**Kick-off: folding quadcopter with field strength meter**

Antenna engineers and radio amateurs need to see how a transmitting antenna really radiates, and can't climb round it. We will build a small folding camera quadcopter that carries a field strength meter round the antenna and logs the relative field from 1 kHz to 440 MHz.

**Volume:** 200,000 aircraft a year. The meter is an add-on for some of them, ordered in batches of a few hundred.

**Aircraft**
- Folded, it fits a pocket 155 x 100 x 70 mm, not counting blades, meter and probe. It unfolds by hand without tools, and the arms hold themselves.
- Take-off mass with meter: 360 g at most.
- Charged, it can lift 1.5 times its weight while staying level.
- It hovers for 15 minutes with a fifth of the charge left.
- The camera looks from straight down to 60° up, stays level in a 35° bank to either side, turns 25° each way, and can take upright pictures.
- It senses obstacles ahead, behind and below.
- The battery changes by hand and charges through USB-C.
- Use is outdoors, dry, 0 to 40 °C.

**Meter**
- It has no electrical connection to the aircraft and logs for 30 minutes to a microSD card.
- It uses the single-board computer that our software runs on: 65 x 30 mm, four 2.75 mm holes on 58 x 23 mm, 2 x 20 header at 2.54 mm.
- The probe stays 30 mm from any blade.

**Shop:** we have moulding, casting, machining, sheet metal, printing and electronics assembly. Regular suppliers do forging, extrusion, sintering, winding, springs, rubber, plating and die-cut goods.

The designer's answer:

**What the brief turns into**

I take 322 g as the working mass: 317 g of pieces and 5 g of wire, by estimate. That is above my 295 g budget, because our moulds need 1.1 mm shell walls to fill. The weight is 3.16 N. The centre of mass lies about 10 mm ahead of the rotors' centre, so the front pair carries some 57% and sets the lift limit.

**Fitting body and four arms into a width of 100 mm**

1. *The arms fold.* The front motors stand 229 mm apart, so fixed arms are out.

2. *The two pairs fold at different heights.* With upright hinges all round, a 10 mm arm and a 19.6 mm motor cup lie side by side next to a body 28.5 mm in half-width. That makes 58 mm a side, or 116 mm. So the front arms swing 110° rearward about nearly upright pins at z = 39. The rear arms turn 180° down and forward about nearly level pins at z = 24.

3. *The rotors are 152 mm across.* Front and rear hubs are 153.6 mm apart in plan, which leaves 1.4 mm between the discs. The 10° outward cant and the 3 mm step between the hubs separate the nearest tips by almost 9 mm in height. Rotors of 127 mm would leave more room but need about a fifth more hover power.

**Holding an arm open without a latch**

4. *A spring-loaded face cam sits in each barrel.* A separate lock would be one more thing to forget. The spring has 0.9 mm wire, 5.3 mm mean diameter and two active coils, so about 21.8 N/mm. Pressed from 7 to 5.2 mm it gives 39 N. On ramps with a 10 mm lead that is 39 x 10 / 2π = 62 mN m before friction, against 32 from motor torque and drag. At each stop the cam is still 9° short of its seat, so it presses the arm on the stop.

5. *The pin's head keeps the front barrel square.* Full thrust of 1.55 N at 83 mm, less about 12 mN m of arm weight, is 117 mN m. The spring acting at the head's 3.6 mm radius resists about 140. Thrust presses the rear arms onto their stops.

6. *Bases and cams are metal injection moulded in hardened 420 stainless.* The ramps and keys are too small to mill at 400,000 of each kind a year. Pins are headed rivets.

**Lift from two lithium cells**

7. *An 18 mm bell turns round a 14 x 4 mm stator and drives the blades directly.* At 1,800 KV the motor gives 5.3 mN m per ampere, so the 17.5 mN m peak takes 3.3 A of its 3.5 A. Bells and bases are turned aluminium, because the air gap is only 0.2 mm.

8. *The blades are PA6-GF30 and swing on shoulder screws.* They fold for packing, and spin throws them out.

9. *The pack holds two 2,453 mAh cells in series.* Hover takes about 6 A, so 80% of the charge lasts 2.453 x 0.8 / 6 h = 19.6 minutes. The case leaves 20.7 mm of height for 18 mm of cells, 15% to swell. Three 7 A blades a pole carry 21 A against a 15 A peak. Two squeeze latches release the pack rearward.

**A frame that everything hangs on**

10. *One PC-ABS middle frame carries hinges, boards, gimbal and covers.* Two half shells would put the hinge loads across a seam. The battery slides below its deck and the boards stand above. No slide can draw along the rear hinges' eight holes, so they are drilled in a jig.

11. *The navigation board floats.* Four dampers of 0.2 N/mm under 8 g give 50 Hz, half the rotors' hover speed.

12. *The processor is cooled without a fan.* Its 2.5 W go through a pad into an aluminium plate with folded fins, in air that enters behind the gimbal and leaves through the shoulder grilles.

**A camera that turns three ways in the nose**

13. *The axes run tilt, roll, pan from the body outward.* With pan last, only the camera swings. Its farthest corner sweeps a radius of about 13 mm inside a fork 17 mm in half-width. The hard stops stand at -135/+80°, -135/+45° and ±30°.

14. *The gimbal base, fork and roll arm are die-cast A380.* They are thin, and hold motor seats and stops in one piece. The base hangs on four hollow silicone dampers.

15. *Two cameras look forward and two rearward from the pods, on one stamped bracket.* A bought module looks down through the bottom cover.

**A meter that is only a passenger**

16. *It sits on the back.* Under the belly, a 27 mm case at the centre of mass would cover the downward sensor and need long legs. Foam tape holds it, with no wire to the aircraft.

17. *It has its own 300 mAh cell.* 3.7 V x 0.3 Ah = 1.1 Wh runs the 1 W computer for about an hour before losses.

18. *The case is printed PETG.* Batches of a few hundred don't pay for a mould.

19. *The probe is one turn of 0.8 mm enamelled copper wire.* It stands above the gap between the front rotors.

**Leads across moving joints**

- Each arm carries three motor wires and an aerial lead. In front they pass through a shoe under the barrel, behind through the hinge pin's 2.7 mm bore. Moulded slots grip them on both sides.
- The roll motor's and camera's leads pass through a hollow trunnion on the tilt axis.
- On the main board, plugs of unlike pin-out differ in their number of ways.

**How the pieces are made**

- Injection moulded: covers and frame in PC-ABS, the battery case in its V0 grade; arms, arm covers and blades in PA6-GF30. Walls are drafted, mostly by 0.7°; most edges where the mould's halves shut on each other lean 3.5°.
- Blanked: aluminium bracket, carrier and heat sink plate.
- Die-cut: stickers, pan cap and tape. Pressed: silicone dampers.
- Bought: cells, cameras, gimbal motors, stators, magnets, bearings, connectors, computer and standard screws.

**Order of assembly**

1. Build the gimbal from the camera outward, pull its dampers through the deck, and screw on the nose trims.
2. Build the motors. Load and rivet each hinge in its barrel.
3. Fit motor, leads and cover to each arm, then screw the hinge bases to the frame.
4. Fit the drive board and solder the motors; then main board, heat sink and navigation board.
5. Fit nose, top cover and bottom cover, then the blades.
6. Weld the battery and slide it in. Close the meter, tape it on and clamp the loop.

For service, the battery comes out by hand and each blade by one hexagon screw. Arm covers are bonded, so a damaged arm is replaced whole.

**Check against the brief**

- Volume: the processes suit it, but capacity isn't shown. Cavities, lathes and jigs must be worked out for 800,000 motors and 1.6 million drilled hinge holes a year; the meter suits small batches only.
- Folded size: met, about 139 x 90 x 62 mm.
- Mass: met by estimate, 322 g; to be weighed.
- Lift: met by calculation. Two front rotors give 3.1 N; 3.1 / 0.57 = 5.4 N, 1.7 times the weight. Full thrust takes most of the pack's voltage, so it fades as the pack empties.
- Hover: 19.6 minutes by estimate; to be tested, also at 0 °C, where the cells may lose at most 23% of their charge.
- Camera angles: met one at a time, since tilt of -90/+60°, roll of ±35° (upright, -90 ± 35°) and pan of ±25° lie within the stops. Missed together: looking straight down in a 35° bank, pan must make up all 35° and is stopped at 30°, so its stops must move out past 35°. Motor torque is to be tested: tilt needs about 0.5 mN m, and motors this small may give 1, not the 2 I assume.
- Obstacle sensing: cameras are fitted all three ways; to be tested.
- Hand unfolding: met; at the crest a cam takes 21.8 x 2.3 x 10 / 2π = 80 mN m, some 1.3 N at a rear motor before friction. Battery change: met, with about 4 N on each latch. USB-C: the top cover leaves the way to the socket, but charging isn't shown; its current and heat must be worked out.
- 0 to 40 °C: not met on the ground; in flight to be tested. In still air, 2.5 W over some 40 cm² of fins means about 60 K rise, 100 °C on a 40 °C day, so long running on the ground is doubtful. With the rotors stopped the software must therefore hold the processor to 85 °C, a limit still to be written. On such a day that leaves it about 2.5 x 45 / 60 = 1.9 W, which may cost the live picture; if so, the fins must grow to about 40 x 60 / 45 = 53 cm².
- Meter range and 30 minutes of logging: to be tested.
- No electrical connection, computer, card: met; only foam tape joins meter and aircraft, and the 65 x 30 mm board has its holes on 58 x 23 mm, its 2 x 20 header and a microSD holder.
- Probe clearance: met, about 36 mm.
- Cost: not costed.

Trade-offs I accept, save where a change is named:
- The meter covers much of the satellite antenna. Without a fix the aircraft can drift into someone, so the antenna must move clear of the meter; its place has to be worked out.
- The camera can see the loop when tilted well up.
- With a front arm folded, its leads bend on 2.4 mm where 3.2 is usual. A motor lead that breaks in flight drops the aircraft, so the shoe must allow 3.2 mm, at some cost in folded room.
- The rear blades pass the tail by about 3.5 mm and the meter by about 5 mm, so blade flex needs a test. A strike can bring the aircraft down, so the rear arms must carry their motors farther out, by what the test shows; folded, these then lie farther forward beside the body, within the same length and width.

Not yet in the model that follows, and holding up its release: the satellite antenna's place, the front leads' bend, the rear blades' clearance, the wider pan stops and the processor's cooling on the ground.

design.py (build123d, millimetres) builds the pieces and their assembly, and ends with product, the parts list, where each made piece names the folder of its shop programs. Its other words: bodies: what moves as one, the first standing still; joins: how the copies of a body hold; joints: a tree, each at 0 in the pose drawn; stops: copies that meet at the end of a range; followers: pushed along until they touch; springs: their two ends; order: each copy with the way it comes from, and how far; show: about six seconds of the product at work; limbs: a latch, tab or flap that bends as part of its piece; yearly: how many are made in a year; spec: the ratings, loads, sizes and flows of such a product; drives: what moves each axis; balances: it walks, flies, swims or balances; harnesses: wires and cables with their ends, holds and runs, cut to length. Part 1 of 3:

FILE: design.py
"""Folding camera quadcopter with a radio field strength meter on its back. x is forward, y to its left."""

import math
from collections import namedtuple
from functools import cache

from build123d import *


WALL = 1.1  # moulded shells
DRAFT, SHUT_OFF = 0.7, 3.5  # of walls, and of the edges along which a mould's halves shut on each other
COVE = WALL / 2  # radius of the inside corners between walls
BOND, GLUE, RETAINED = 0.04, 0.14, 0.02  # play on the diameter of a bonded seat: turned, moulded or cast, and of a bearing
SCREW_D, PILOT_D, CLEAR_D, BOSS_D, TOWER_D = 1.4, 1.1, 1.6, 2.9, 4.6  # thread-forming body screws
SIDES = {"Left": 1, "Right": -1}

# The back of the body rises toward the nose. Covers and meter are drawn on the seam plane.
SEAM_Z, SEAM_RISE = 36.5, 6.5
SEAM = Location((0, 0, SEAM_Z), (0, -SEAM_RISE, 0))
BACK_H, POD_H = 14.2, 17.5
POD_Y, POD_Z, POD_FRONT, POD_LEAN = 25, 9.4, 65, 13
EYE_D, REAR_EYE_D, REAR_EYE_Y, REAR_EYE_Z = 13, 5.6, 25.8, 12.2
SCOOP_LEAN, REAR_WINDOW_X = 14, 43.3
TAIL = [(-58.5, 0, 60), (-54.5, 21, 30)]  # outlines are corners (x, y, radius) of the left half
SHOULDER = [(-47, 37.6, 1.5), (-34.5, 37.2, 2)]
COVER_PLAN = [*TAIL, *SHOULDER, (-24.5, 28.4, 4), (28, 28.4, 25), (41, 33.8, 15), (60, 33.8, 0)]
WING_PLAN = [(-53.3, 23.5, 0), SHOULDER[0], (-24.5, 37.4, 2), (-13, 27.9, 0), (-30, 27.9, 0), (-36.5, 23.5, 0)]
SPINE_PLAN = [(-70, 20.8, 0), (39.8, 20.8, 3), (39.8, 45, 0), (70, 45, 0)]
SHELF_ROWS = [(-64, 4.5, 0.3), (-50, 11.5, 1.5), (-24, 11.5, 1.5), (30, 9.3, 5.2), (62, 8.5, 4.4)]  # x, heights at SHELF_Y
SHELF_Y = (18.5, 37)
TAIL_PROFILE = [(-60, -5, 0), (-56.5, 11.5, 5), (-46, 14.6, 40), (-20, 19, 0), (80, 19, 0), (80, -5, 0)]
NOSE_SEAM = [(46.5, 19, 12), (66.5, 90, 0), (120, 90, 0)]
EAR_PLAN = [(31.6, 29.6, 0), (32.3, 36.3, 3), (34.3, 39.6, 2), (44.5, 40.6, 2), (48, 35.5, 1), (48, 33.2, 0), (40, 32.6, 0)]
GRILLE_PLAN = [(-47.6, 2.3, 1.4), (-26, 2.3, 1), (-28.5, 8.4, 1.4), (-46.2, 8.4, 1.4)]  # x, and the way down the shoulder
NOSE_ROWS = [  # x, then the corners (y, z, radius) round one pod, from the bridge's top to its underside
    (44, [(10.5, 14.5, 14), (22, 17.6, 9), (33.8, 17.6, 8.3), (33.8, 0.1, 3), (18, 0.1, 3), (13, 4.4, 3)]),
    (56, [(12.5, 12.6, 6), (19.5, 17.4, 6), (33.4, 17.4, 7.8), (33.4, 0.8, 5.6), (18.3, 0.8, 4), (13.8, 5.3, 3)]),
    (68, [(15.5, 10.6, 2), (18.3, 17.1, 6), (32.7, 17.1, 7.5), (32.7, 1.7, 7.5), (18.6, 1.7, 6), (15.5, 6.6, 2)]),
]
NOTCH_PLAN = [(54.6, 12, 4), (72, 20, 0), (90, 20, 0)]
BROW_SCREW, SHOULDER_SCREW = (44.4, 8.5), (-33.5, 30)
LEDGE_H, BRACKET_X, BRACKET_T, BRACKET_SCREW = 4.4, 48.6, 0.6, (4, 9.3)
LAMP_X, LAMPS_Y = -48.5, (-10.6, -7.8, 7.8, 10.6)

# Middle frame
FRAME_FOOT, FRAME_FRONT, DECK_Z, TUNNEL_Y, FLANK_Y = 5.2, 41, 27.4, 20.7, 21.95
FRAME_PLAN = [(-58.2, 0, 60), (-53.6, 24, 1.5), (-36.5, 24, 2), (-30, 28.5, 3), (28, 28.5, 20), (FRAME_FRONT, 32, 1.2)]
DECK_T = 1.3
SOCKET_X, SOCKET_Z = 30.8, 26.5  # rear edge and floor of a front arm's socket
DECK_TOP = DECK_Z + DECK_T
BOARD_Z, BOARD_T, SINK_Z, SINK_T = 32, 0.8, 35.1, 0.6
MAIN_POSTS = [(-50, 14), (-50, -14), (-7.5, 18.4), (-7.5, -18.4)]
DRIVE_POSTS = [(1, 18), (1, -18), (24, 18), (24, -18)]
CARRIER_POSTS, CARRIER_Z, CARRIER_T = [(36.5, 7.5), (36.5, -7.5)], 37.6, 0.8
SENSOR_DAMPERS = [(x, s * 11.5) for x in (15, 29) for s in (1, -1)]
SENSOR_NECK, SENSOR_BALL, SENSOR_GAP = 3, 7, 3.6  # silicone of 25 Shore A, 0.2 N/mm each: the 8 g navigation board swings at 50 Hz, half the rotors' speed in hover
NAV_Z = CARRIER_Z + CARRIER_T + SENSOR_GAP
SINK_X, SINK_L, SINK_W = -27, 20, 27
SINK_POSTS = [(SINK_X, 11), (SINK_X, -11)]
FIN_T, FIN_PITCH, FIN_H, FIN_COUNT = 0.2, 1.8, 8, 10
BELLY_SCREWS = [(x, s * 19.8) for x in (-28, 19) for s in (1, -1)]
BELLY_Z = 3
FEET = [(x, s * 15) for x in (-47, 33) for s in (1, -1)]
TRIM_SCREWS = [(47, 32.3), (47, 37.3)]  # x, z
TRIM_Y, LUG_T, LUG_X = 22.3, 3.2, 49.3
TRIM_PROFILE = [(43.6, 17, 3), (74.8, 13, 10), (74.8, 35, 9), (53, 42.3, 12), (43.6, 41.25, 1.2)]
DOWN_X = 29
COMB_X, COMB_Z, COMB_SLOTS = 29.2, 34.6, {"gimbal": (-1.8, 1.8), "downward": (2.6, 1.3)}  # a rib whose slots (y, width) grip two cables
BUTTON_X, BUTTON_D = -43.5, 6

# Battery
BATTERY_FRONT, BATTERY_TOP, BATTERY_RIM = 23, 27.2, 5.4
BATTERY_PLAN = [(-60, 0, 60), (-57.4, 18, 3), (BATTERY_FRONT - 4, 18, 3), (BATTERY_FRONT, 16.3, 1.5)]
LEAD_IN = 0.8
CELL = (69, 33, 9)  # the case leaves the two cells 15% of their height to swell into
CELL_X, GUARD_X = -21, 16.6
LATCH_ROOT, LATCH_X, LATCH_Y, LATCH_SWING = -40, -51, (19, 20.5), 4.8  # 4 N on each pad
LATCH_TOP, BARB_TOP = 18, 10.4
CONTACT_X, CONTACT_Z, HEADER_X, CONNECTOR_Y = 21.6, 22, (23, 27), 10.8
CONTACTS_Y = range(-9, 10, 2)
TAB_Y, TAB_Z, TAB_W, TAB_T, TAB_SLOT = 8.5, 2.15, 5, 0.2, (5.8, 0.7)
TAB_ROWS = [BATTERY_RIM + TAB_Z + (TAB_SLOT[1] - TAB_T) / 2 + k * CELL[2] for k in (0, 1)]

# Arms: hinge point, then the hub at the top of the blade screws
CANT = 10
FRONT_PIVOT, FRONT_HUB, FRONT_HEADING, FRONT_FOLD = (36, 34.2, 39), (64, 114.5, 44), 68.6, 110
REAR_PIVOT, REAR_HUB, REAR_HEADING, REAR_FOLD = (-43.2, 35.3, 24), (-86, 81.5, 41), 130, 180
REAR_SKEW = 62.5  # between the rear hinge and its arm
ARM_W, ARM_H, ARM_WALL, FRONT_OFFSET = 10, 7.2, 0.9, -1.2
CUP_D, CUP_RIM, CUP_SKIRT, CUP_FLOOR = 19.6, 2.6, 3.4, 1
STICKER_D, STICKER_T = 18.4, 0.2
ROOT_FAIRING, FAIRING_X, CAP_D = 0.9, (9, 17), 8  # the rear arms widen at the root, where the leads turn out of the hinge pin
CHANNEL_ROOTS = {"front": [(7, -9, 0), (7, 9, 0)], "rear": [(7.2, -9, 0), (4, -1.8, 0), (6, -0.7, 0), (6, 9, 0)]}
GRIP_X, GRIP_W, SHOE_Z, SHOE_D = 22, 1.8, -14.1, 7.2  # slots that grip an arm's leads; underside and round end of the shoe that hides them at a front hinge
FRONT_GRIP, REAR_GRIP = (FRONT_PIVOT[0], 24.2, 28.8), (-40, 20.9, 32)

# Hinge unit: z runs from the barrel's mouth into the barrel
BARREL_D, BARREL_BORE, BARREL_FLOOR, BARREL_L, REAR_MOUTH = 9.6, 7, (8.4, 9.6), 10.5, -7
PIN_D, PIN_HEAD, PIN_BORE, PIN_SHOULDER, RIVET_FLARE, HINGE_PLAY = 4, (7.2, 0.7), 2.7, -1, 0.35, 0.08
CAM_TRACKS, CAM_LEAD = ((2.1, 2.7), (2.8, 3.4)), 10  # radii of the two tracks; their helical ramps rise at 30 degrees, and are greased
CAM_PITCH_Z, CAM_LIFT, CAM_BACK, LOBE, POST = 1.5, 0.5, 3.2, 30, 20
CAM_RESERVE, POST_H, KEY_W = 0.25, 1.85, 1.6  # at a stop the cam is 9 degrees short of its seat, and so still presses
CAM_FLOOR, CAM_D, PIN_HOLE, BASE_FACE = CAM_PITCH_Z - CAM_LIFT / 2 - CAM_RESERVE, BARREL_BORE - HINGE_PLAY, PIN_D + HINGE_PLAY, -0.1
CAM_FLAT = CAM_D / 2 - 0.2  # keeps the gate's mark off the bore
COLLAR, COLLAR_DRAFT = (3, 0.7), CANT + 2  # cones round two screws of a front base; they locate it in the frame
SPRING_D, SPRING_WIRE, SPRING_COILS, SPRING_FREE = 6.2, 0.9, 2, 7
SPRING_L = BARREL_FLOOR[0] - CAM_BACK
Base = namedtuple("Base", "plan screws thick hub_d hub_end tail_d")
FRONT_BASE = Base([(0, 3.6, 0), (10, 5.9, 2), (17.8, 1.2, 1.6)], [(9.2, 3.6), (9.2, -3.6), (16, 0)], 1.6, 3.6, -3, 2.3)
REAR_BASE = Base([(0, 3.4, 0), (9.8, 3.4, 1.6), (13.3, 1.1, 1.2)], [(8.6, 1.8), (8.6, -1.8), (11.7, 0)], 1, 5.2, -2, 3.5)

# Rotor motor: z from its seat in the arm
HUB_TOP, BELL_D, BELL_Z, RING_Z, RING_WALL = 15, 18, (8.2, 11.2), (3, 9), 1
BASE_D, BASE_T, TUBE_D, TUBE_H, STATOR_SEAT = 15.6, 2, 6.4, 7.6, (7.4, 3.2)
STACK_H, TOOTH_W, MAGNET_H, SEAT_CHAMFER = 4, 1.4, 4.4, 0.2
BEARING, SHIELD_RECESS = (2, 5, 2.3), (4.4, 0.1)  # 682ZZ ball bearing; the shaft clip runs clear over its recessed shield
BELL_CHAMFER, SHAFT_SEAT, SHAFT_KNURL = 0.9, BEARING[0], BEARING[0] + 0.04
BEARING_SEAT, BORE_DEPTH, LIP_D, BELL_HUB_D = BEARING[1] + RETAINED, 7.1, 4.2, 3.2
SPACER = (4.1, BEARING[1] - 0.1, BORE_DEPTH - 2 * BEARING[2])
MOTOR_SCREW_R, LEAD_ANGLE, LEAD_NOTCH = 5.6, 205, (4, 6.2)
MOTOR_SCREW_L = 2.5  # ends inside the base, clear of the windings
WINDOW_R, WINDOW_BAR, WINDOW_CORNER = 7, 6.2, 1.1
THREAD_RELIEF = (2.1, 0.6)  # clears the run-out of the blade screws

PIVOT_R, BLADE_PITCH, ROOT_D, SHOULDER_D, SHOULDER_L, BLADE_HEAD = 5, 76, 6.4, 2.6, 2.8, (4, 1)
BLADE_ROWS = [(1, 2.7, -2.6, 1.7), (4, 3.9, -3.2, 1.6), (8, 5.5, -4, 1.5), (12, 7.1, -5.2, 1.35), (16, 8.6, -6.5, 1.25), (20, 9.6, -7.5, 1.2), (25, 10.1, -7.6, 1.15),
              (31, 10.3, -6.4, 1.15), (38, 10.4, -4.8, 1.15), (45, 10.4, -3.2, 1.1), (52, 10.4, -1.8, 1.1), (58, 10.3, -0.7, 1.1), (62.5, 10.1, 0, 1.05), (66, 9.4, 0.1, 1.05),
              (68.5, 8, -0.3, 1), (70.2, 6, -0.6, 1), (71.1, 2.6, -0.3, 0.95)]
BLADE_FULLNESS = {0: 0, 0.02: 0.5, 0.1: 0.88, 0.3: 1, 0.65: 0.95, 1: 0.78}  # of the thickness, from the round nose to the tail
BLADE_TAIL, BLADE_EDGE = 1.1, 0.25  # the tail tapers to the trailing edge; it is short because the mould fills no long wall under 0.8
CUFF_R = 6.8
BLADE_MID, BLADE_SWING = 1.3, (-134, 125)
# Each rotor: hand (1 turns anticlockwise from above), its angle, and the swing of its two blades
ROTORS = {"front left": (-1, 26, (126, 131)), "front right": (1, 113, (124, 124)), "rear left": (1, 2, (-118, -133)), "rear right": (-1, 139, (59, 48))}

# Gimbal: sizes from the point where tilt and roll axes meet
GIMBAL = Pos(63.5, 0, 25)
GIMBAL_RANGES = {"tilt": (-135, 80), "gimbal roll": (-135, 45), "pan": (-30, 30)}  # between the hard stops; the controller keeps short of them
PAN_X, PAN_DISC_D, FORK_Y, FORK_BACK, DISC_D = 7, 15.4, (17, 21), -14.4, 14.6
GM_D, GM_ROTOR_D, GM_H, GM_BASE, GM_BORE = 12, 11.6, 5, 1.8, 3
GM_PILOT, GM_SCREW_R, GM_LEAD_R, GM_FLOOR = (5, 0.5), 4.5, 4.2, 1.2  # each half of a motor is screwed to a floor, on a pilot
GM_SCREW = (1.4, 2.5, 2.5)  # countersunk precision screw, JCIS 10-70 No. 0 type 3: thread, length, head
DRIVER_D = GM_SCREW[2] + 0.3
STOP_D, STOP_LUG = (GM_D + 0.4, DISC_D), 10  # ring in which the stops stand, and half the angle of a lug
TILT_MOTOR_Y, ROLL_MOTOR_X, PAN_MOTOR_Z = 23.2, -13, 8.4
GIMBAL_RING_Y, PAN_CAP_D = (TILT_MOTOR_Y, 24.6), 14
IDLER, IDLER_FLANGE = (4, 7, 2), (8.2, 0.6)  # MF74 ball bearing
DAMPERS = [(x, s * 15) for x in (29.5, 44) for s in (1, -1)]
DAMPER_NECK, DAMPER_BALL, DAMPER_GAP, DAMPER_WALL = 4, 6.6, 4.2, 0.5  # silicone of 40 Shore A, 1.2 N/mm each: the gimbal nods at 20 Hz
GIMBAL_PLATE, GIMBAL_PLATE_Z = 1.2, DECK_Z - DAMPER_GAP - GIMBAL.position.Z
BASE_GRIP, FORK_GRIP = ((-12.8, 20.8, -0.8), (0.8, 0.6, 0)), ((-11.9, -13.7, -3.9), (-0.7, 0.7, 0))  # slots that grip the cables: place and way
TRUNNION_BORE, TRUNNION_HEAD, TRUNNION_L = 2.7, (4.8, 0.8), 6
CAMERA_W, CAMERA_H, CAMERA_X, BEZEL_T, GLASS_T = 19, 20, (-3.6, 13.9), 1.4, 0.5
CAMERA_SEAM, MODULE_BACK = -0.1, 6.5

# Meter: sizes from the middle of its underside
TAPE = (56, 18, 1)
METER = SEAM * Pos(-1.5, 0, BACK_H + TAPE[2])
METER_L, METER_W, METER_H, METER_R, METER_WALL, LID_T = 70, 37, 27, 4, 1.3, 1.4
VENT, VENT_PITCH, VENT_ROWS = (3, 1.4), 5, (4.4, 8.8, 13.2, 17.6)
PI_SIZE, PI_HOLES, PI_Z = (65, 30, 1.4), (58, 23), 3.6  # the single-board computer's standard pattern
STANDOFF_H, DETECTOR_T = 11, 1.6
DETECTOR_Z = PI_Z + PI_SIZE[2] + STANDOFF_H
TERMINAL_X, TERMINAL_PITCH, TERMINAL_WIRE_Z, NOTCH_W, NOTCH_FROM = 24.6, 5, 4.2, 11, 18.5
METER_SWITCH, SLIDER_Z, SLIDER_TRAVEL, SLIDER_SLOT, METER_USB_X = (-18, -14), 2.3, 2, 5, -3.5  # the slider stands 1.7 out of the wall
CARD, CARD_AT, CARD_GRIP = (15, 11, 0.8), (-35, 2, 1.7), 0.03  # microSD; its outer end on the computer, and how far the holder's springs press it
LOOP_WIRE = 0.8  # 20 gauge
LOOP_CORNERS = [(52, -4.7, 69), (90, -4.6, 70), (126, -5.5, 89), (122, -9.5, 127.5), (102.5, -15, 165), (75.5, -21, 191), (40.5, -23.5, 204), (13, -17.5, 182), (6.5, -10.5, 142), (22, -6, 108)]


# ---------------------------------------------------------------- drawing aids

UP, DOWN, AHEAD, ASTERN, PORT, STARBOARD = (0, 0, 1), (0, 0, -1), (1, 0, 0), (-1, 0, 0), (0, 1, 0), (0, -1, 0)
CUT, KEEP = Mode.SUBTRACT, Mode.INTERSECT
ON_FLOOR = (Align.CENTER, Align.CENTER, Align.MIN)


def tan(angle):
    return math.tan(math.radians(angle))


def polar(radius, angle):
    return radius * math.cos(math.radians(angle)), radius * math.sin(math.radians(angle))


def both(half):
    """The whole outline from the corners of its left half."""
    return [*half, *((x, -y, r) for x, y, r in reversed(half) if y)]


def across(half):
    """The whole cross-section from the corners (y, z, radius) of its left half."""
    return [*half, *((-y, z, r) for y, z, r in reversed(half))]


def oblong(x0, x1, y0, y1, r=0):
    return [(x0, y0, r), (x1, y0, r), (x1, y1, r), (x0, y1, r)]


def inset(corners, by):
    """The outline moved inward."""
    points = [Vector(x, y) for x, y, _ in corners]
    turn = math.copysign(1, sum(a.cross(b).Z for a, b in zip(points, points[1:] + points[:1])))
    moved = []
    for k, (_, _, r) in enumerate(corners):
        u, v = (points[k] - points[k - 1]).normalized(), (points[(k + 1) % len(points)] - points[k]).normalized()
        p = points[k] + Vector(-u.Y - v.Y, u.X + v.X) * (turn * by / (1 + u.dot(v)))
        moved.append((p.X, p.Y, r and max(r - by * math.copysign(1, turn * u.cross(v).Z), 0.25)))
    return moved


def rounded(points, radii):
    """Start, middle and end of the arc at each corner of a closed run of points."""
    arcs = []
    for k, (p, r) in enumerate(zip(points, radii)):
        u, v = (points[k - 1] - p).normalized(), (points[(k + 1) % len(points)] - p).normalized()
        half = math.radians(u.get_angle(v)) / 2
        arcs.append((p + u * (r / math.tan(half)), p + (u + v).normalized() * (r / math.sin(half) - r), p + v * (r / math.tan(half))) if r else (p, None, p))
    return arcs


def outline(corners, plane=Plane.XY):
    arcs = rounded([plane.from_local_coords((x, y, 0)) for x, y, _ in corners], [r for _, _, r in corners])
    edges = []
    for arc, following in zip(arcs, arcs[1:] + arcs[:1]):
        if arc[1] is not None:
            edges.append(Edge.make_three_point_arc(*arc))
        edges.append(Edge.make_line(arc[2], following[0]))
    return Wire(edges)


def prism(corners, z0, z1, draft=0, plane=Plane.XY):
    """The outline drawn at z0 and extruded to z1, narrowing by the draft."""
    start = outline(corners, plane.offset(z0))
    if not draft:
        return Solid.extrude(Face(start), plane.z_dir * (z1 - z0))
    return Solid.make_loft([start, outline(inset(corners, abs(z1 - z0) * tan(draft)), plane.offset(z1))], ruled=True)


def block(x0, x1, y0, y1, z0, z1):
    return Solid.make_box(abs(x1 - x0), abs(y1 - y0), abs(z1 - z0), Plane((min(x0, x1), min(y0, y1), min(z0, z1))))


def rod(at, d, length, way=UP, draft=0):
    """A round boss or pin of diameter d at its start, narrowing by the draft."""
    plane = Plane(at, z_dir=way)
    return Solid.make_cone(d / 2, d / 2 - length * tan(draft), length, plane) if draft else Solid.make_cylinder(d / 2, length, plane)


def turned(profile, start=0, sweep=360):
    """The profile (radius, z) revolved about z."""
    return Solid.revolve(Face(Wire.make_polygon([(*polar(r, start), z) for r, z in profile])), sweep, Axis.Z)


def ring(inner, outer, z0, z1, start=0, sweep=360):
    return turned([(inner / 2, z0), (outer / 2, z0), (outer / 2, z1), (inner / 2, z1)], start, sweep)


def drilled(at, way, d, depth):
    """A drilled hole with its 118 degree point."""
    return Plane(at, z_dir=way).location * turned([(0, -0.3), (d / 2, -0.3), (d / 2, depth), (0, depth + d / 2 / tan(59))])


def cable_slot(at, along, width, mouth=UP):
    """A round-bottomed slot that grips a cable; it is open toward mouth."""
    return Plane(at, along, mouth).location * (rod((-2, 0, 0), width, 4, AHEAD) + prism(oblong(-2, 2, -width / 2, width / 2), 0, 4, -1))


def creases(shape, convex, least=35):
    """The outside or inside edges at which the surface turns by more than that angle."""
    faces, found = {}, ShapeList()
    for face in shape.faces():
        for edge in face.edges():
            faces.setdefault(edge, []).append(face)
    for edge, pair in faces.items():
        a, b = (face.normal_at(edge @ 0.5) for face in (pair[0], pair[-1]))
        if a.get_angle(b) > least and shape.is_inside(edge @ 0.5 + (a - b).normalized() * 0.05) != convex:
            found.append(edge)
    return found


def flipped(shape):
    return shape.mirror(Plane.XZ)


def paired(*shapes):
    return [*shapes, *map(flipped, shapes)]


def spot(place, *point):
    return (place * Pos(*point)).position


def heading(place, way=UP):
    return spot(place, *way) - place.position


def sided(place, side):
    """A place on the left, or its mirror image on the right."""
    origin, x, z = (Vector(v.X, side * v.Y, v.Z) for v in (place.position, heading(place, AHEAD), heading(place)))
    return Plane(origin, x, z).location


# ---------------------------------------------------------------- where the arms lie

class Arm:
    """A left arm: its place in the product, and its beam, hinge and motor in its own coordinates."""

    def __init__(self, pivot, hub, direction, skew, offset, top, fold, barrel, sense, base, root, grip_y):
        self.base, self.root = base, CHANNEL_ROOTS[root]
        self.place = Pos(pivot) * Rot(-CANT, 0, 0) * Rot(0, 0, direction - skew)
        self.beam, self.offset, self.top, self.fold, self.sense = Rot(0, 0, skew), offset, top, fold, sense
        self.seat = spot((self.place * self.beam).inverse(), *hub) - Vector(0, 0, HUB_TOP)
        self.motor = self.beam * Pos(self.seat) * Rot(0, 0, LEAD_ANGLE)
        self.hinge = barrel.location
        self.cam = self.hinge * Rot(0, 0, -sense * fold / 2)
        self.rise = math.degrees(math.atan2(self.seat.Z - CUP_SKIRT - top + ARM_H, self.seat.X))
        self.underside = Location((0, offset, top - ARM_H), (0, -self.rise, 0))
        self.neck = self.seat.X - 15
        self.roof_rise = math.degrees(math.atan2(self.seat.Z + CUP_RIM - 0.5 - top, self.neck))
        self.cup = spot(self.underside.inverse(), *(self.seat - Vector(0, 0, CUP_SKIRT)))
        self.grip = GRIP_X, grip_y, self.floor(GRIP_X) + ARM_WALL + 1.2

    def floor(self, x):
        return self.top - ARM_H + x * tan(self.rise)

    def roof(self, x):
        return self.top + min(x, self.neck) * tan(self.roof_rise)


FRONT = Arm(FRONT_PIVOT, FRONT_HUB, FRONT_HEADING, 0, FRONT_OFFSET, -0.9, FRONT_FOLD, Plane((0, 0, 0), (*polar(1, 270 - FRONT_HEADING), 0), DOWN), -1, FRONT_BASE, "front", 0)
REAR = Arm(REAR_PIVOT, REAR_HUB, REAR_HEADING, REAR_SKEW, 0, ARM_H / 2, REAR_FOLD, Plane((REAR_MOUTH, 0, 0), (0, *polar(1, 240)), AHEAD), -1, REAR_BASE, "rear", -1)
ARMS = {"front": FRONT, "rear": REAR}


# ---------------------------------------------------------------- covers

def shelf(wall):
    """All below the scooped shelves that run from the tail to the rearward lenses."""
    wires = []
    for x, inner, outer in SHELF_ROWS:
        far = inner + (outer - inner) * (44 - SHELF_Y[0]) / (SHELF_Y[1] - SHELF_Y[0])
        wires.append(outline(inset(across([(SHELF_Y[0] - 2, inner - 2 * (far - inner) / (44 - SHELF_Y[0]), 0), (44, far, 0), (44, -9, 0)]), wall), Plane.YZ.offset(x)))
    return Solid.make_loft(wires, ruled=True)


def crown(wall):
    """The flat back, which swells into the two sensor pods."""
    wires = []
    for x in range(-66, 67, 6):
        t = min(max((x - 24) / 22, 0), 1)
        top = BACK_H + 0.3 + (POD_H - BACK_H - 0.3) * t * t * (3 - 2 * t)
        wires.append(outline(inset(across([(10.5, BACK_H, 14), (22, top, 9), (32.8, top, 8.3), (36, -4, 0)]), wall), Plane.YZ.offset(x)))
    return Solid.make_loft(wires)


@cache
def cover_form(wall):
    """The top cover's outer body, or the room that lies a wall inside it."""
    with BuildPart() as form:
        add(crown(wall))
        add(prism(inset(both(SPINE_PLAN), wall - 5.5 * tan(SCOOP_LEAN)), -1.5, 19, SCOOP_LEAN), mode=KEEP)
        add(prism([(x, z, r) for (x, z, _), (*_, r) in zip(inset(TAIL_PROFILE, wall), TAIL_PROFILE)], -50, 50, plane=Plane.XZ), mode=KEEP)
        add(shelf(wall))
        add(prism(inset(both(COVER_PLAN), wall), -bool(wall), 19, 2.5), mode=KEEP)
    return form.part


def cover_room():
    """The room in the top cover, with its corners rounded"""
    with BuildPart() as room:
        add(cover_form(WALL))
        fillet(creases(room.part, convex=False), COVE + WALL)
        fillet(creases(room.part, convex=True).filter_by(lambda edge: edge.center().Z > 0 and edge.center().X < NOSE_SEAM[0][0]), COVE)
    return room.part


def before_seam(draft=0):
    return prism(inset(both(NOSE_SEAM), 40 * tan(draft)), -40, 60, -draft)


def grille_place():
    inner, outer = SHELF_ROWS[1][1:]
    return Location((0, SHELF_Y[0], inner), (math.degrees(math.atan2(outer - inner, SHELF_Y[1] - SHELF_Y[0])), 0, 0))


def cover_hinge():
    return SEAM.inverse() * FRONT.place * FRONT.hinge


def ear():
    """The shoulder over a front hinge."""
    with BuildPart() as form:
        add(prism(EAR_PLAN, 0, 3, 4))
        add(Location((0, 31, 2.3), (-CANT, 0, 0)) * block(20, 60, -10, 20, 0, 9), mode=CUT)
        add(prism(EAR_PLAN, 0, -3, 3) & block(39.5, 60, 36.2, 50, -4, 1))
        add(cover_hinge() * block(-20, 20, -20, 20, -0.3, 9), mode=CUT)
    return form.part


def cover_windows():
    """What the mould's upper half leaves open in the top cover."""
    button = spot(SEAM.inverse(), BUTTON_X, 0, 45.3)
    return [rod((button.X, 0, 10), BUTTON_D + 0.5, 6), *(rod((LAMP_X, y, 10), 1.2 + GLUE, 6) for y in LAMPS_Y)]


def rear_eye(length=20):
    return rod((44, REAR_EYE_Y, REAR_EYE_Z), REAR_EYE_D, length, ASTERN)


def port_notch():
    """The way to the USB-C socket and the card slot."""
    return prism(across([(6.4, 8, 1.5), (7, -2, 0)]), -80, -54, plane=Plane.YZ)


def grille_window(grow=0):
    slope = heading(grille_place(), PORT).Y
    return prism(inset([(x, SHELF_Y[0] + v * slope, r) for x, v, r in GRILLE_PLAN], -grow), 4, 14)


def hinge_eye():
    """Where the left front hinge's hub shows in its ear."""
    return spot(cover_hinge(), 0, 0, FRONT_BASE.hub_end + 0.6)


def hinge_rooms():
    """Room for the front hinge bases."""
    x, y, _ = hinge_eye()
    above_plate = cover_hinge() * block(-30, 30, -30, 30, BASE_FACE - FRONT_BASE.thick - 0.15, -20)
    room = rod((x, y - 0.3, -4), BARREL_D + 1.4, 8, draft=SHUT_OFF) + prism(oblong(x - 6, x + 6.2, 24, y - 0.2), -1, 4, SHUT_OFF)
    return paired(room - above_plate)


def make_top_cover():
    with BuildPart() as cover:
        add(cover_form(0))
        fillet(creases(cover.part, convex=False), COVE)
        add(paired(ear()))
        add(cover_room(), mode=CUT)
        add(before_seam(DRAFT), mode=CUT)
        for side in (1, -1):  # screw bosses
            add(rod((BROW_SCREW[0], side * BROW_SCREW[1], LEDGE_H + 1), BOSS_D, BACK_H - LEDGE_H - 1.5, draft=-DRAFT))
            add(rod((BROW_SCREW[0], side * BROW_SCREW[1], LEDGE_H + 1), PILOT_D, 4.5), mode=CUT)
            add(rod((SHOULDER_SCREW[0], side * SHOULDER_SCREW[1], 0), BOSS_D, 8, draft=-DRAFT) & shelf(WALL / 2))
            add(rod((SHOULDER_SCREW[0], side * SHOULDER_SCREW[1], 0), PILOT_D, 3.8), mode=CUT)
        add([*hinge_rooms(), *paired(rod(hinge_eye() - Vector(0, 0, 3), FRONT_BASE.hub_d + 0.5, 5))], mode=CUT)
        add([*paired(rear_eye(6), grille_window()), *cover_windows(), port_notch()], mode=CUT)
    return cover.part


def make_left_grille():
    with BuildPart() as grille:
        add(grille_window(-GLUE / 2))
        add(grille_place() * block(-60, 0, -5, 20, -1.35, -0.15), mode=KEEP)
        slot = prism([(-44.9, 21.7, 0.3), (-43.4, 21.7, 0.3), (-44.1, 24.7, 0.3), (-45.6, 24.7, 0.3)], 0, 15)
        add([Pos(2.9 * k, 0, 0) * slot for k in range(6)], mode=CUT)  # slanted air slots
    return grille.part


@cache
def nose_form(wall):
    """Both pods and the bridge between them, or the room inside."""
    with BuildPart() as form:
        add(Solid.make_loft([outline(inset(across(half), wall), Plane.YZ.offset(x)) for x, half in NOSE_ROWS]))
        add(prism(inset(both(NOTCH_PLAN), -wall), -5, 25), mode=CUT)
        add(before_pods(wall), mode=CUT)
    return form.part


def nose_room():
    """The room in the nose cover, with its corners rounded"""
    with BuildPart() as room:
        add(nose_form(WALL))
        fillet(creases(room.part, convex=True).filter_by(lambda edge: edge.center().X > NOSE_SEAM[0][0]), COVE)
    return room.part


def before_pods(depth):
    return Location((POD_FRONT, 0, POD_Z), (0, -POD_LEAN, 0)) * block(-depth, 20, -50, 50, -20, 20)


def brow_holes(length=3):
    return [rod((BROW_SCREW[0], side * BROW_SCREW[1], LEDGE_H + 1), CLEAR_D, length, DOWN) for side in (1, -1)]


def make_nose_cover():
    with BuildPart() as nose:
        add(nose_form(0))
        add(before_seam(), mode=KEEP)
        add(nose_room(), mode=CUT)
        add(paired(rod((58, POD_Y, POD_Z), EYE_D, 12, AHEAD) & before_pods(WALL + 0.2)), mode=CUT)
        with BuildSketch(Plane.XZ):  # the tongue that the two brow screws clamp
            Polygon((42.4, LEDGE_H + 0.045), (46.5, LEDGE_H), (46.5, LEDGE_H + 1), (42.4, LEDGE_H + 0.955), align=None)
        extrude(amount=10.8, both=True)
        add(brow_holes(), mode=CUT)
        for side in (1, -1):  # bosses of the vision bracket
            at = (BRACKET_X + BRACKET_T, side * BRACKET_SCREW[0], BRACKET_SCREW[1])
            add(rod(at, BOSS_D, 4.9, AHEAD, -DRAFT))
            add(rod(at, PILOT_D, 4.2, AHEAD), mode=CUT)
    return nose.part


def make_lens_hood():
    with BuildPart() as hood:
        add(Plane.YZ.location * turned([(4.1, -3.2), (EYE_D / 2 - 0.3, -3.2), (EYE_D / 2 - GLUE / 2, -2.4), (EYE_D / 2 - GLUE / 2, 2), (5.6, 2), (4.1, -2)]))
        add(Pos(-POD_FRONT, 0, -POD_Z) * before_pods(0.1), mode=CUT)
    return hood.part


def make_rear_window():
    with BuildPart() as window:
        add(rod((0, 0, 0), REAR_EYE_D - GLUE, 4, ASTERN))
        add(Location((-1.3, 0, 0), (0, SCOOP_LEAN, 0)) * block(-9, 0, -9, 9, -9, 9), mode=CUT)
    return window.part


BRACKET_PLAN = [(14, 11.6, 1), (20, 14, 1), (29.5, 14, 1), (29.5, 4.8, 1), (20, 4.8, 1), (14, 7, 1)]
BRACKET_EYE = 5


def make_vision_bracket():
    with BuildPart() as bracket:
        add(prism(across(BRACKET_PLAN), 0, BRACKET_T))
        with BuildSketch():
            with Locations((POD_Y, POD_Z), (-POD_Y, POD_Z)):
                Circle(BRACKET_EYE / 2)
            with Locations(BRACKET_SCREW, (-BRACKET_SCREW[0], BRACKET_SCREW[1])):
                Circle(CLEAR_D / 2)
        extrude(amount=BRACKET_T, mode=CUT)
    return bracket.part


@cache
def trim_form(wall):
    """A nose trim's outer body, or its room; it is open toward the gimbal."""
    wires = []
    for y, by in ((TRIM_Y - bool(wall), 0), (30.3, 0.3), (33.4 - wall * 0.5, 1.4), (35.4 - wall, 3.4)):
        corners = inset(TRIM_PROFILE, by + wall)
        rear = TRIM_PROFILE[0][0] + wall + by / 2
        wires.append(outline([(rear, *corners[0][1:]), *corners[1:-1], (rear, *corners[-1][1:])], Plane.XZ.offset(-y)))
    return Solid.make_loft(wires, ruled=True)


def trim_wells():
    return [rod((x, TRIM_Y + 1, z), 3, 20, PORT, -DRAFT) for x, z in TRIM_SCREWS]


def make_left_nose_trim():
    with BuildPart() as trim:
        add(trim_form(0))
        add(trim_form(WALL), mode=CUT)
        add(prism(oblong(40, 49.5, 29.8, 46, 2.4), -TRIM_Y, -TRIM_Y - 14, -DRAFT, Plane.XZ) & trim_form(WALL / 2))  # boss of the two sunk screws
        for x, z in TRIM_SCREWS:
            add(rod((x, TRIM_Y, z), CLEAR_D, 2, PORT), mode=CUT)
        add(trim_wells(), mode=CUT)
    return trim.part


def make_power_button():
    with BuildPart() as button:
        Cylinder(BUTTON_D / 2, 3, align=ON_FLOOR)
        add(rod((0, 0, 3), BUTTON_D, 3, draft=1))
        add(Location((0, 0, 5.4), (0, -SEAM_RISE, 0)) * block(-5, 5, -5, 5, 0, 3), mode=CUT)
        add(turned([(0, 0), (1.95, 0), (1.75 + GLUE / 2, 0.4), (1.75 + GLUE / 2, 2), (1.3, 2), (1.2, 4.2), (0, 4.2)]), mode=CUT)  # takes the switch's 3.5 mm stem
    return button.part


def make_light_guide():
    with BuildPart() as guide:
        add(prism(oblong(-1, 1, LAMPS_Y[0] - 1.2, LAMPS_Y[-1] + 1.2, 0.5), 0, -1.2, DRAFT))
        for y in LAMPS_Y:
            add(rod((0, y, 0), 1.2, 1.4))
            add(rod((0, y, -1.2), 1.6, 7, DOWN, 1))
    return guide.part



def above_seam():
    return SEAM * block(-150, 150, -100, 100, 0, 100)


def frame_section(half, wider=0):
    return prism(inset(across(half), -wider), -80, 80, plane=Plane.YZ)


def hinge_face(arm):
    """The plane on which a left hinge base lies; z points into the frame."""
    hinge = arm.place * arm.hinge * Pos(0, 0, BASE_FACE)
    return hinge if arm is FRONT else hinge * Pos(0, 0, -arm.base.thick) * Rot(180, 0, 0)


def hinge_seat():
    return hinge_face(FRONT) * prism(oblong(6, 18.5, -6.6, 6.6), 0, -4, -12)


def hinge_screws(arm):
    """Of a left hinge base. The front ones stand upright, so that the frame's mould cores their holes, on seats that lean by the cant."""
    places = [hinge_face(arm) * Pos(*at, -arm.base.thick) * Rot(180, 0, 0) for at in arm.base.screws]
    return [Pos(spot(place, 0, 0, -1.1) + Vector(0, 0, 1.4)) for place in places] if arm is FRONT else places


def trim_pins(reach=0):
    return [rod((x, TRIM_Y + reach, z), PILOT_D, 3.6 + reach, STARBOARD) for x, z in TRIM_SCREWS]


def frame_holes():
    """The rear hinges' holes: place, way, diameter, depth. No slide draws along them, so they are drilled in a jig"""
    faces = [sided(hinge_face(REAR), side) for side in (1, -1)]
    sizes = [((0, 0), REAR_BASE.hub_d + 0.1, 2.5), *((at, PILOT_D, 3.2) for at in REAR_BASE.screws)]
    return [(spot(face, *at, 0), heading(face), d, depth) for face in faces for at, d, depth in sizes]


@cache
def frame_room(wider=0):
    """The electronics bay with its wire troughs and the sockets of the four arms."""
    troughs = lambda r: frame_section([(21.7, DECK_TOP, 0), (21.78, 22.5, r), (22.8, 22.5, r), (29.6, 31.2, 0), (40, 31.2, 0), (40, 60, 0)], wider)
    with BuildPart() as room:
        add(prism(inset(both(FRAME_PLAN), WALL - wider), 58, 15, DRAFT))
        add(troughs(0), mode=KEEP)
        fillet(creases(room.part, convex=True).filter_by(lambda edge: edge.length > 50 and 23 < edge.center().Z < DECK_TOP), WALL)  # where the flanks meet the sides
        add(troughs(COVE), mode=KEEP)
        fillet(creases(room.part, convex=True).filter_by(lambda edge: all(abs(end.Z - DECK_TOP + wider) < 0.01 for end in edge.vertices())), COVE)
        add(paired(prism(inset(oblong(SOCKET_X, 46, 25.4, 45), -wider), SOCKET_Z, 58, -SHUT_OFF)))
        add(paired(prism(inset([(-51.4, 21.9, 0.5), (-51.4, 26.5, 0.5), (-50.3, 27.6, 0.5), (-38, 22.7, 0), (-38, 21.9, 0)], -wider), 23 - wider, 40, -DRAFT)))
    return room.part


def damper_hole(at, z, thick):
    """Chamfered on the side from which the damper is pulled in."""
    r = DAMPER_NECK / 2
    return Pos(*at, z) * turned([(0, 0), (r + 0.3, 0), (r, 0.3), (r, thick), (0, thick)])


def deck_openings():
    """For the battery header, for cables and cooling air, and to save weight."""
    windows = [oblong(18, HEADER_X[1] + 0.6, -CONNECTOR_Y - 0.6, CONNECTOR_Y + 0.6, 1), oblong(30.4, 38.4, -5, 5, 1.5), *(oblong(x, x + 16, -11, 11, 3) for x in (-46, -23, -2))]
    return [*(prism(window, DECK_Z - 1, DECK_TOP + 1) for window in windows), *(damper_hole(at, DECK_Z, DECK_T) for at in DAMPERS)]


def tunnel_lead_in():
    """The chamfer under the deck's rear edge."""
    return block(-62, -52, 0.9 - TUNNEL_Y, TUNNEL_Y - 0.9, DECK_Z - 0.1, DECK_Z + 1) - prism(inset(both(FRAME_PLAN), LEAD_IN + 0.3), DECK_Z - 0.1, DECK_Z + 1, -45)


def latch_notch():
    return prism([(LATCH_X - 0.3, 4, 0), (LATCH_X - 0.2, BARB_TOP + 0.6, 0), (LATCH_X + 3.9, BARB_TOP + 0.6, 0), (LATCH_X + 4, 4, 0)], -23, 23, plane=Plane.XZ)


def flanks():
    return frame_section([(FLANK_Y, FRAME_FOOT - 1, 0), (FLANK_Y + 0.17, 19.4, 4), (30, 29.5, 0), (40, 29.5, 0), (40, 50, 0)])


def hinge_towers(d=TOWER_D):
    """The three that carry the left front hinge base; the outer two stand on the flank."""
    places = [screw.position for screw in hinge_screws(FRONT)]
    return [rod((at.X, at.Y, 44), d, 44 - foot, DOWN, -DRAFT) & flanks() for at, foot in zip(places, (20, 20, DECK_TOP - 0.3))]


def ear_plan():
    """The deck reaches forward to the left front damper."""
    x, y = DAMPERS[2]
    return [(FRAME_FRONT - 1, y - 3.4, 0), (x + 3.4, y - 3.4, 3.3), (x + 3.4, y + 3.4, 3.3), (FRAME_FRONT - 1, y + 3.4, 0)]


def frame_blank():
    return prism(both(FRAME_PLAN), 42, FRAME_FOOT, DRAFT)


def wings():
    """The plates under the top cover's shoulders, rounded into the frame's sides."""
    with BuildPart() as plates:
        add(frame_blank())
        add(SEAM * block(-70, 60, -45, 45, -WALL, 20))
        fillet(creases(plates.part, convex=False), COVE)
        add(Compound(paired(SEAM * prism(WING_PLAN, 0, -WALL - 0.6, 8))), mode=KEEP)
    return plates.part


def tunnel():
    return frame_section([(TUNNEL_Y, FRAME_FOOT - 1, 0), (TUNNEL_Y - 0.25, DECK_Z, 0.8)])


def battery_bay():
    """The tunnel, less the ribs on which the battery stops and the bosses that guide it."""
    foot = FRAME_FOOT - 2
    with BuildPart() as bay:
        add(tunnel())
        add(paired(prism(oblong(BATTERY_FRONT + 0.02, BATTERY_FRONT + 1.2, 13, TUNNEL_Y + 1), foot, DECK_TOP, -0.6)), mode=CUT)
        add([rod((x, y, foot), BOSS_D - 0.04, DECK_TOP - foot, draft=-0.55) for x, y in BELLY_SCREWS], mode=CUT)
        fillet(creases(bay.part, convex=True).filter_by(lambda edge: edge.center().Z > FRAME_FOOT and abs(edge.center().X) < FRAME_FRONT), COVE)
        add(block(-80, 80, -TUNNEL_Y - 0.1, TUNNEL_Y + 0.1, foot, FRAME_FOOT))
    return bay.part


def front_corner():
    """All over the left damper ear and beside it down to the flank. The mould's upper half forms this part of the front wall, so its edges lean."""
    (_, inner, _), lean, outer, low = ear_plan()[0], tan(SHUT_OFF), TRIM_Y + 0.1, 19
    section = [(inner - (58 - DECK_TOP) * lean, 58, 0), (inner, DECK_TOP, 0), (outer, DECK_TOP, 0), (outer + (DECK_TOP - low) * lean, low, 0), (60, low, 0), (60, 58, 0)]
    return (prism(section, SOCKET_X + 1, 80, plane=Plane.YZ) & flanks()) + prism(oblong(SOCKET_X, 80, 25.4, 60), SOCKET_Z, 58, -SHUT_OFF)


def front_pad():
    """The left corner of the front wall, with the lug of the nose trim."""
    back, face, inner, outer = FRAME_FRONT - 1, FRAME_FRONT + 0.2, TRIM_Y - LUG_T, TRIM_Y + 0.05
    plan = [(back, 10, 0), (face, 10, 0), (face, inner, COVE), (LUG_X, inner, 0.5), (LUG_X, outer, 0.5), (face, outer, COVE / 2), (face, 25, 0), (back, 25, 0)]
    return (prism(inset(plan, -10 * tan(0.55)), DECK_TOP - 10, 43, 0.55) & front_corner()) - above_seam()


def frame_moulding():
    posts = [(at, z) for places, z in ((MAIN_POSTS + DRIVE_POSTS, BOARD_Z), (CARRIER_POSTS, CARRIER_Z), (SINK_POSTS, SINK_Z)) for at in places]
    with BuildPart() as frame:
        add(frame_blank())
        add(flanks(), mode=KEEP)
        add(wings())
        beyond_face = hinge_face(REAR) * block(-30, 30, -30, 30, -20, 0)
        add(paired(prism([(-52.7, 21, 0), (-52.7, 26.5, 1), (-50, 32, 0), (-37, 28, 0), (-37, 21, 0)], 33, 20.5, DRAFT) - beyond_face))  # rear hinge housings
        add(paired(prism(oblong(-46.4, -38.5, 20.8, 29), 21, 12.9, DRAFT) - beyond_face))
        add(above_seam(), mode=CUT)
        add(frame_room(), mode=CUT)
        add(battery_bay(), mode=CUT)
        add(paired(prism(ear_plan(), DECK_TOP, DECK_Z, 2), front_pad()))
        add([*deck_openings(), latch_notch(), tunnel_lead_in()], mode=CUT)
        brow = prism([(FRAME_FRONT - DECK_T + 0.05, 40, 0), (FRAME_FRONT - 0.03, 40, 0), (FRAME_FRONT + 0.1, 47, 0), (FRAME_FRONT - DECK_T + 0.17, 47, 0)], -11, 11, plane=Plane.XZ)
        ledge = SEAM * prism(oblong(41.4, 46.4, -11, 11), LEDGE_H, LEDGE_H - 1)
        brow = brow - Pos(heading(SEAM) * LEDGE_H) * above_seam() + ledge
        add(brow.fillet(COVE, creases(brow, convex=False)) - paired(front_corner()))
        add(paired(hinge_seat()), mode=CUT)
        add(paired(*(tower - hinge_face(FRONT) * block(-30, 30, -30, 30, -20, 0) for tower in hinge_towers())))
        x, y, z = FRONT_GRIP  # ribs whose slots grip the cables
        add(paired((prism(oblong(x - 3, x + 3, y - 0.6, y + 0.6), z + 2.4, 22, -DRAFT) & flanks()) - cable_slot(FRONT_GRIP, PORT, GRIP_W)))
        x, y, z = REAR_GRIP
        add(paired(prism(oblong(x - 0.6, x + 0.6, y - 2.2, y + 3), z + 1.8, 22.3, -DRAFT) - [tunnel(), cable_slot(REAR_GRIP, AHEAD, GRIP_W)]))
        add(prism(oblong(COMB_X - 0.6, COMB_X + 0.6, -6, 6), COMB_Z + 1.8, DECK_TOP - 0.3, -DRAFT) - [cable_slot((COMB_X, y, COMB_Z), AHEAD, width) for y, width in COMB_SLOTS.values()])
        for x, y in CARRIER_POSTS:  # tied to the front wall
            add(prism(oblong(x - 4, FRAME_FRONT - 0.8, y - 0.6, y + 0.6), CARRIER_Z, DECK_TOP - 0.3, -DRAFT))
        for (x, y), top in posts:
            add(rod((x, y, top), BOSS_D, top - DECK_TOP + 0.3, DOWN, -DRAFT))
            add(rod((x, y, top), PILOT_D, 3.9, DOWN), mode=CUT)
        add([rod((x, y, FRAME_FOOT), PILOT_D, 4.5) for x, y in BELLY_SCREWS], mode=CUT)
        sockets = [hinge_face(FRONT) * rod((*at, 0), COLLAR[0] + 0.04, COLLAR[1] + 0.1, draft=COLLAR_DRAFT) for at in FRONT_BASE.screws[:2]]
        add(paired(*sockets, *trim_pins(0.1), *(rod(screw.position, PILOT_D + 0.1, 6.7, DOWN, DRAFT) for screw in hinge_screws(FRONT))), mode=CUT)
        for at in (spot(SEAM, *SHOULDER_SCREW, -WALL / 2), spot(SEAM, *BROW_SCREW, LEDGE_H - 0.5)):
            add(paired(rod(at - Vector(0, 0, 0.9), CLEAR_D + 0.1, 1.8)), mode=CUT)
    return frame.part


def make_middle_frame():
    with BuildPart() as frame:
        add(frame_moulding())
        add([drilled(*hole) for hole in frame_holes()], mode=CUT)
    return frame.part


BELLY_PLAN = [(-57.6, 0, 60), (-53.6, FLANK_Y, 2), (FRAME_FRONT - 0.4, FLANK_Y, 2)]

def belly_room(wall):
    """The bottom cover's outer body with its four feet, or the room that lies a wall inside it."""
    levels = [(FRAME_FOOT, wall), (BELLY_Z + wall, WALL + 0.1)] if wall else [(FRAME_FOOT, 0), (FRAME_FOOT - 0.9, 0.1), (BELLY_Z, 1)]
    with BuildPart() as form:
        add(Solid.make_loft([outline(inset(both(BELLY_PLAN), by), Plane.XY.offset(z)) for z, by in levels], ruled=True))
        add([prism(inset(oblong(x - 4, x + 4, y - 2.6, y + 2.6, 2.2 + wall / 4), wall), BELLY_Z + 1.5, wall, 10) for x, y in FEET])
        fillet(creases(form.part, convex=bool(wall)).filter_by(lambda edge: edge.center().Z < FRAME_FOOT - 1), COVE)
    return form.part


def battery_mouth():
    return prism(both([(-62, 27.5, 0), (-52.9, 18.4, 0), (-50, 18.4, 0)]), BELLY_Z + WALL, 9, -SHUT_OFF)


def make_bottom_cover():
    floor = BELLY_Z + WALL
    with BuildPart() as cover:
        add(belly_room(0))
        add([belly_room(WALL), battery_mouth()], mode=CUT)
        rail = [(-54, floor - 0.2, 0), (-51, BATTERY_RIM - WALL - 0.05, 0), (22, BATTERY_RIM - WALL - 0.05, 0), (22, floor - 0.2, 0)]
        add(paired(prism(rail, 9.6, 10.4, plane=Plane.XZ)))  # ramped rails under the battery
        for y in range(-16, 17, 4):  # bars of the air intake
            add(prism(oblong(36.5, 40.1, y - 0.75, y + 0.75), floor - 0.1, 19, DRAFT))
        fillet(creases(cover.part, convex=False).filter_by(lambda edge: edge.center().X > DOWN_X and edge.center().Z < FRAME_FOOT - 0.1), COVE - 0.1)
        for x, y in BELLY_SCREWS:
            add(rod((x, y - math.copysign(0.1, y), floor - 0.2), BOSS_D, FRAME_FOOT - floor + 0.2))
            add(rod((x, y, 0), CLEAR_D, 6), mode=CUT)
        with BuildSketch():  # downward lenses and range finder
            with Locations((DOWN_X, 8), (DOWN_X, -8)):
                Circle(2.35)
            with Locations((DOWN_X, 0)):
                RectangleRounded(4.2, 7.2, 1)
        extrude(amount=floor + 0.1, mode=CUT)
    return cover.part


CARRIER_PLAN = [(33.4, 6.4, 1), (25, 6.4, 2), (19, 8.2, 2), (11.7, 8.2, 3), (11.7, 14.8, 3), (19.5, 14.8, 0.8), (19.5, 18.6, 1), (24.5, 18.6, 1), (24.5, 14.8, 0.8), (32, 14.8, 2), (38.8, 9.6, 1.5)]


def make_sensor_carrier():
    """The navigation board's dampers stand on its two legs; the vision cables are taped to its ears."""
    with BuildPart() as carrier:
        add(prism(both(CARRIER_PLAN), 0, CARRIER_T))
        with BuildSketch():
            with Locations(*SENSOR_DAMPERS):
                Circle(SENSOR_NECK / 2)
            with Locations(*CARRIER_POSTS):
                Circle(CLEAR_D / 2)
        extrude(amount=CARRIER_T, mode=CUT)
    return carrier.part


def make_heat_sink_plate():
    with BuildPart() as plate:
        with BuildSketch():
            RectangleRounded(SINK_L, SINK_W, 2)
            with Locations(*((x - SINK_X, y) for x, y in SINK_POSTS)):
                Circle(CLEAR_D / 2, mode=CUT)
        extrude(amount=SINK_T)
    return plate.part


def make_heat_sink_fins():
    with BuildPart() as fins:
        for k in range(FIN_COUNT):
            add(block(k * FIN_PITCH - FIN_T / 2, k * FIN_PITCH + FIN_T / 2, 0, SINK_L, 0, FIN_H))
        for k in range(FIN_COUNT - 1):
            crest = 0 if k % 2 else FIN_H - FIN_T
            add(block(k * FIN_PITCH, (k + 1) * FIN_PITCH, 0, SINK_L, crest, crest + FIN_T))
    return fins.part


# ---------------------------------------------------------------- battery

def battery_form(wall):
    """Its nose is tapered at the sides and on top, and finds the bay by itself."""
    ramp = Location((BATTERY_FRONT - 3, 0, BATTERY_TOP), (0, 20, 0)) * block(-9, 9, -20, 20, -wall, 5)
    return prism(inset(both(BATTERY_PLAN), wall), BATTERY_RIM, BATTERY_TOP - wall, 0.6) - ramp


def battery_window():
    return prism(oblong(19.8, 40, -CONNECTOR_Y - 0.4, CONNECTOR_Y + 0.4), CONTACT_Z - 2.7, 40, -SHUT_OFF)


def battery_room():
    with BuildPart() as room:
        add(battery_form(WALL))
        fillet(creases(room.part, convex=True).filter_by(lambda edge: edge.center().Z > BATTERY_TOP - WALL - 0.01), COVE)
    return room.part


def make_battery_case():
    inner, outer = LATCH_Y
    with BuildPart() as case:
        add(battery_form(0))
        add(paired(prism([(LATCH_ROOT + 4, 17.4, 0), (LATCH_ROOT + 1, outer, 1), (-54.8, outer, 0), (-55.3, outer + 1.6, 0.5), (-58, outer + 1.6, 0.6), (-58, inner + 0.4, 0.5),
                          (LATCH_ROOT, inner, 0.4), (LATCH_ROOT, 17.4, 0)], BATTERY_RIM, LATCH_TOP, 0.6)))  # squeeze latches: the barbs catch by 0.55 and draw back 0.9
        add(paired(prism([(LATCH_X, outer - 0.5, 0), (LATCH_X, outer + 0.75, 0), (LATCH_X + 0.8, outer + 0.75, 0), (LATCH_X + 4.2, outer - 0.5, 0)], BATTERY_RIM, BARB_TOP, 0.6)))
        add(battery_room(), mode=CUT)
        for x in (GUARD_X - 0.95, GUARD_X + BOARD_T + 0.25):  # slots of the protection board
            add(paired(prism(oblong(x, x + 0.7, 14.8, 17.2), 14, BATTERY_TOP - 0.5, -0.6)))
        add(battery_window(), mode=CUT)
    return case.part


def weld_ridge():
    """The energy director of the ultrasonic weld: 0.3 high, all round under the middle of the case's wall."""
    plan = both(BATTERY_PLAN)
    return prism(inset(plan, 0.33), BATTERY_RIM, BATTERY_RIM + 0.3, 30) - prism(inset(plan, 0.77), BATTERY_RIM, BATTERY_RIM + 0.3, -30)


def make_battery_lid():
    under, nose = BATTERY_RIM - WALL, BATTERY_FRONT - WALL - 0.07
    with BuildPart() as lid:
        add(prism(both(BATTERY_PLAN), BATTERY_RIM, under, 3))
        add(Location((BATTERY_FRONT, 0, under + LEAD_IN), (0, -30, 0)) * block(-5, 5, -20, 20, -5, 0), mode=CUT)
        add(block(-56.95, -55.75, -11, 11, BATTERY_RIM, BATTERY_RIM + 1.2))  # tongues that locate it for welding
        add(paired(block(nose - 1.2, nose, 11, 15.1, BATTERY_RIM, BATTERY_RIM + 1.2)))
        for x in (GUARD_X - 1.35, GUARD_X + BOARD_T + 0.15):
            add(block(x, x + 1.2, -3, 3, BATTERY_RIM, BATTERY_RIM + 1))
        add(weld_ridge())
    return lid.part


# ---------------------------------------------------------------- arms

def arm_section(arm, x, wall, wider=0, slimmer=0):
    """Across the beam: a flat back that falls away toward the leading side, drawn on below the open underside."""
    top, front, rear = arm.roof(x), arm.offset - ARM_W / 2 + slimmer, arm.offset + ARM_W / 2 + wider
    low = arm.floor(x) - 2 - 2 * wall
    corners = [(front - 0.05, low, 0), (rear + 0.05, low, 0), (rear - 0.2, top, 2.4), (front + 3.2, top, 4), (front + 0.12, top - 2.3, 2)]
    return outline(inset(corners, wall), Plane.YZ.offset(x))


def below_arm(arm):
    return arm.underside * block(-60, 160, -120, 120, -60, 0)


def channel_plan(arm, by=0):
    """All beyond the channel's end at the root."""
    return prism(inset([*arm.root, (120, 9, 0), (120, -9, 0)], by), arm.floor(0) - 4, 20, DRAFT)


@cache
def arm_room(arm):
    """The wire channel and the hollow under the motor, in the beam's coordinates."""
    x, y, z = arm.seat
    root = [(7, 0)] if arm is FRONT else [(3, -ROOT_FAIRING), *zip(FAIRING_X, (-ROOT_FAIRING, 0))]
    channel = Solid.make_loft([arm_section(arm, at, ARM_WALL, slimmer=by) for at, by in (*root, (arm.neck, 0), (x - 5.2, 0))], ruled=True) & channel_plan(arm)
    lead_hole = Pos(arm.seat) * rod((*polar(5.6, LEAD_ANGLE), 0), 3.8, 3, DOWN)
    return channel + [rod((x, y, z - CUP_FLOOR), CUP_D - 2.6, 6, DOWN, -2), lead_hole]


def arm_beam(arm):
    x, y, z = arm.seat
    with BuildPart() as beam:
        root = [(0, 1.9), (7, 0)] if arm is FRONT else [(-4, -ROOT_FAIRING), *zip(FAIRING_X, (-ROOT_FAIRING, 0))]
        add(Solid.make_loft([arm_section(arm, at, 0, slimmer=by) for at, by in (*root, (arm.neck, 0))], ruled=True))
        add(Solid.make_loft([arm_section(arm, arm.neck + 3 * k, 0, wider, slimmer) for k, (wider, slimmer) in enumerate(((0, 0), (0.6, 0), (3.2, 0), (6.2, 0.1), (7, 0.5)))]))
        add(rod((x, y, z - CUP_SKIRT - 2), CUP_D + 0.1, CUP_SKIRT + 2 + CUP_RIM, draft=1.5))
        add(below_arm(arm), mode=CUT)
        add(arm_room(arm), mode=CUT)
        add(rod((x, y, z), BASE_D + 0.2, CUP_RIM + 1, draft=-18), mode=CUT)  # pilot of the motor base
        add(rod((x, y, z - 2), 5, 3), mode=CUT)
        far = arm.neck - 2
        for at, gap in ((GRIP_X, cable_slot(arm.grip, AHEAD, GRIP_W, DOWN)), (far, prism(oblong(far - 1, far + 1, arm.offset - 3.3, arm.offset + 3.3), arm.roof(far), arm.floor(far), -1))):
            rib = prism(oblong(at - 0.45, at + 0.45, -9, 9), arm.floor(at), arm.roof(at), -1) - gap  # the cover is bonded under these ribs
            add((rib - Pos(heading(arm.underside) * ARM_WALL) * below_arm(arm)) & Solid.make_loft([arm_section(arm, at + k, ARM_WALL / 2) for k in (-1, 1)], ruled=True))
    return beam.part


def barrel_bore():
    """Pin hole, spring pocket and keyways of a hinge barrel."""
    with BuildPart() as bore:
        add(turned([(0, -1), (BARREL_BORE / 2, -1), (BARREL_BORE / 2, CAM_BACK + CAM_LIFT), (BARREL_BORE / 2 - 0.07, BARREL_FLOOR[0]), (PIN_HOLE / 2, BARREL_FLOOR[0]), (PIN_HOLE / 2, BARREL_FLOOR[1]), (0, BARREL_FLOOR[1])]))
        add(prism(oblong(-4.05, 4.05, -KEY_W / 2 - 0.08, KEY_W / 2 + 0.08), -1, CAM_BACK + CAM_LIFT + 0.4, 0.55))
    return bore.part


def stop_notch(arm):
    """The barrel's rim is cut back where the stop post runs."""
    return ring(BARREL_BORE - 1, BARREL_D + 0.6, -1, POST_H + 0.15, -arm.fold / 2 - POST, arm.fold + 2 * POST)


def pin_well(length=9):
    return rod((0, 0, BARREL_FLOOR[1]), PIN_HEAD[0] + 0.2, length, draft=-0.6)


ROOT_Y, CAP_T = -ARM_W / 2 - ROOT_FAIRING - 0.1, 1.05
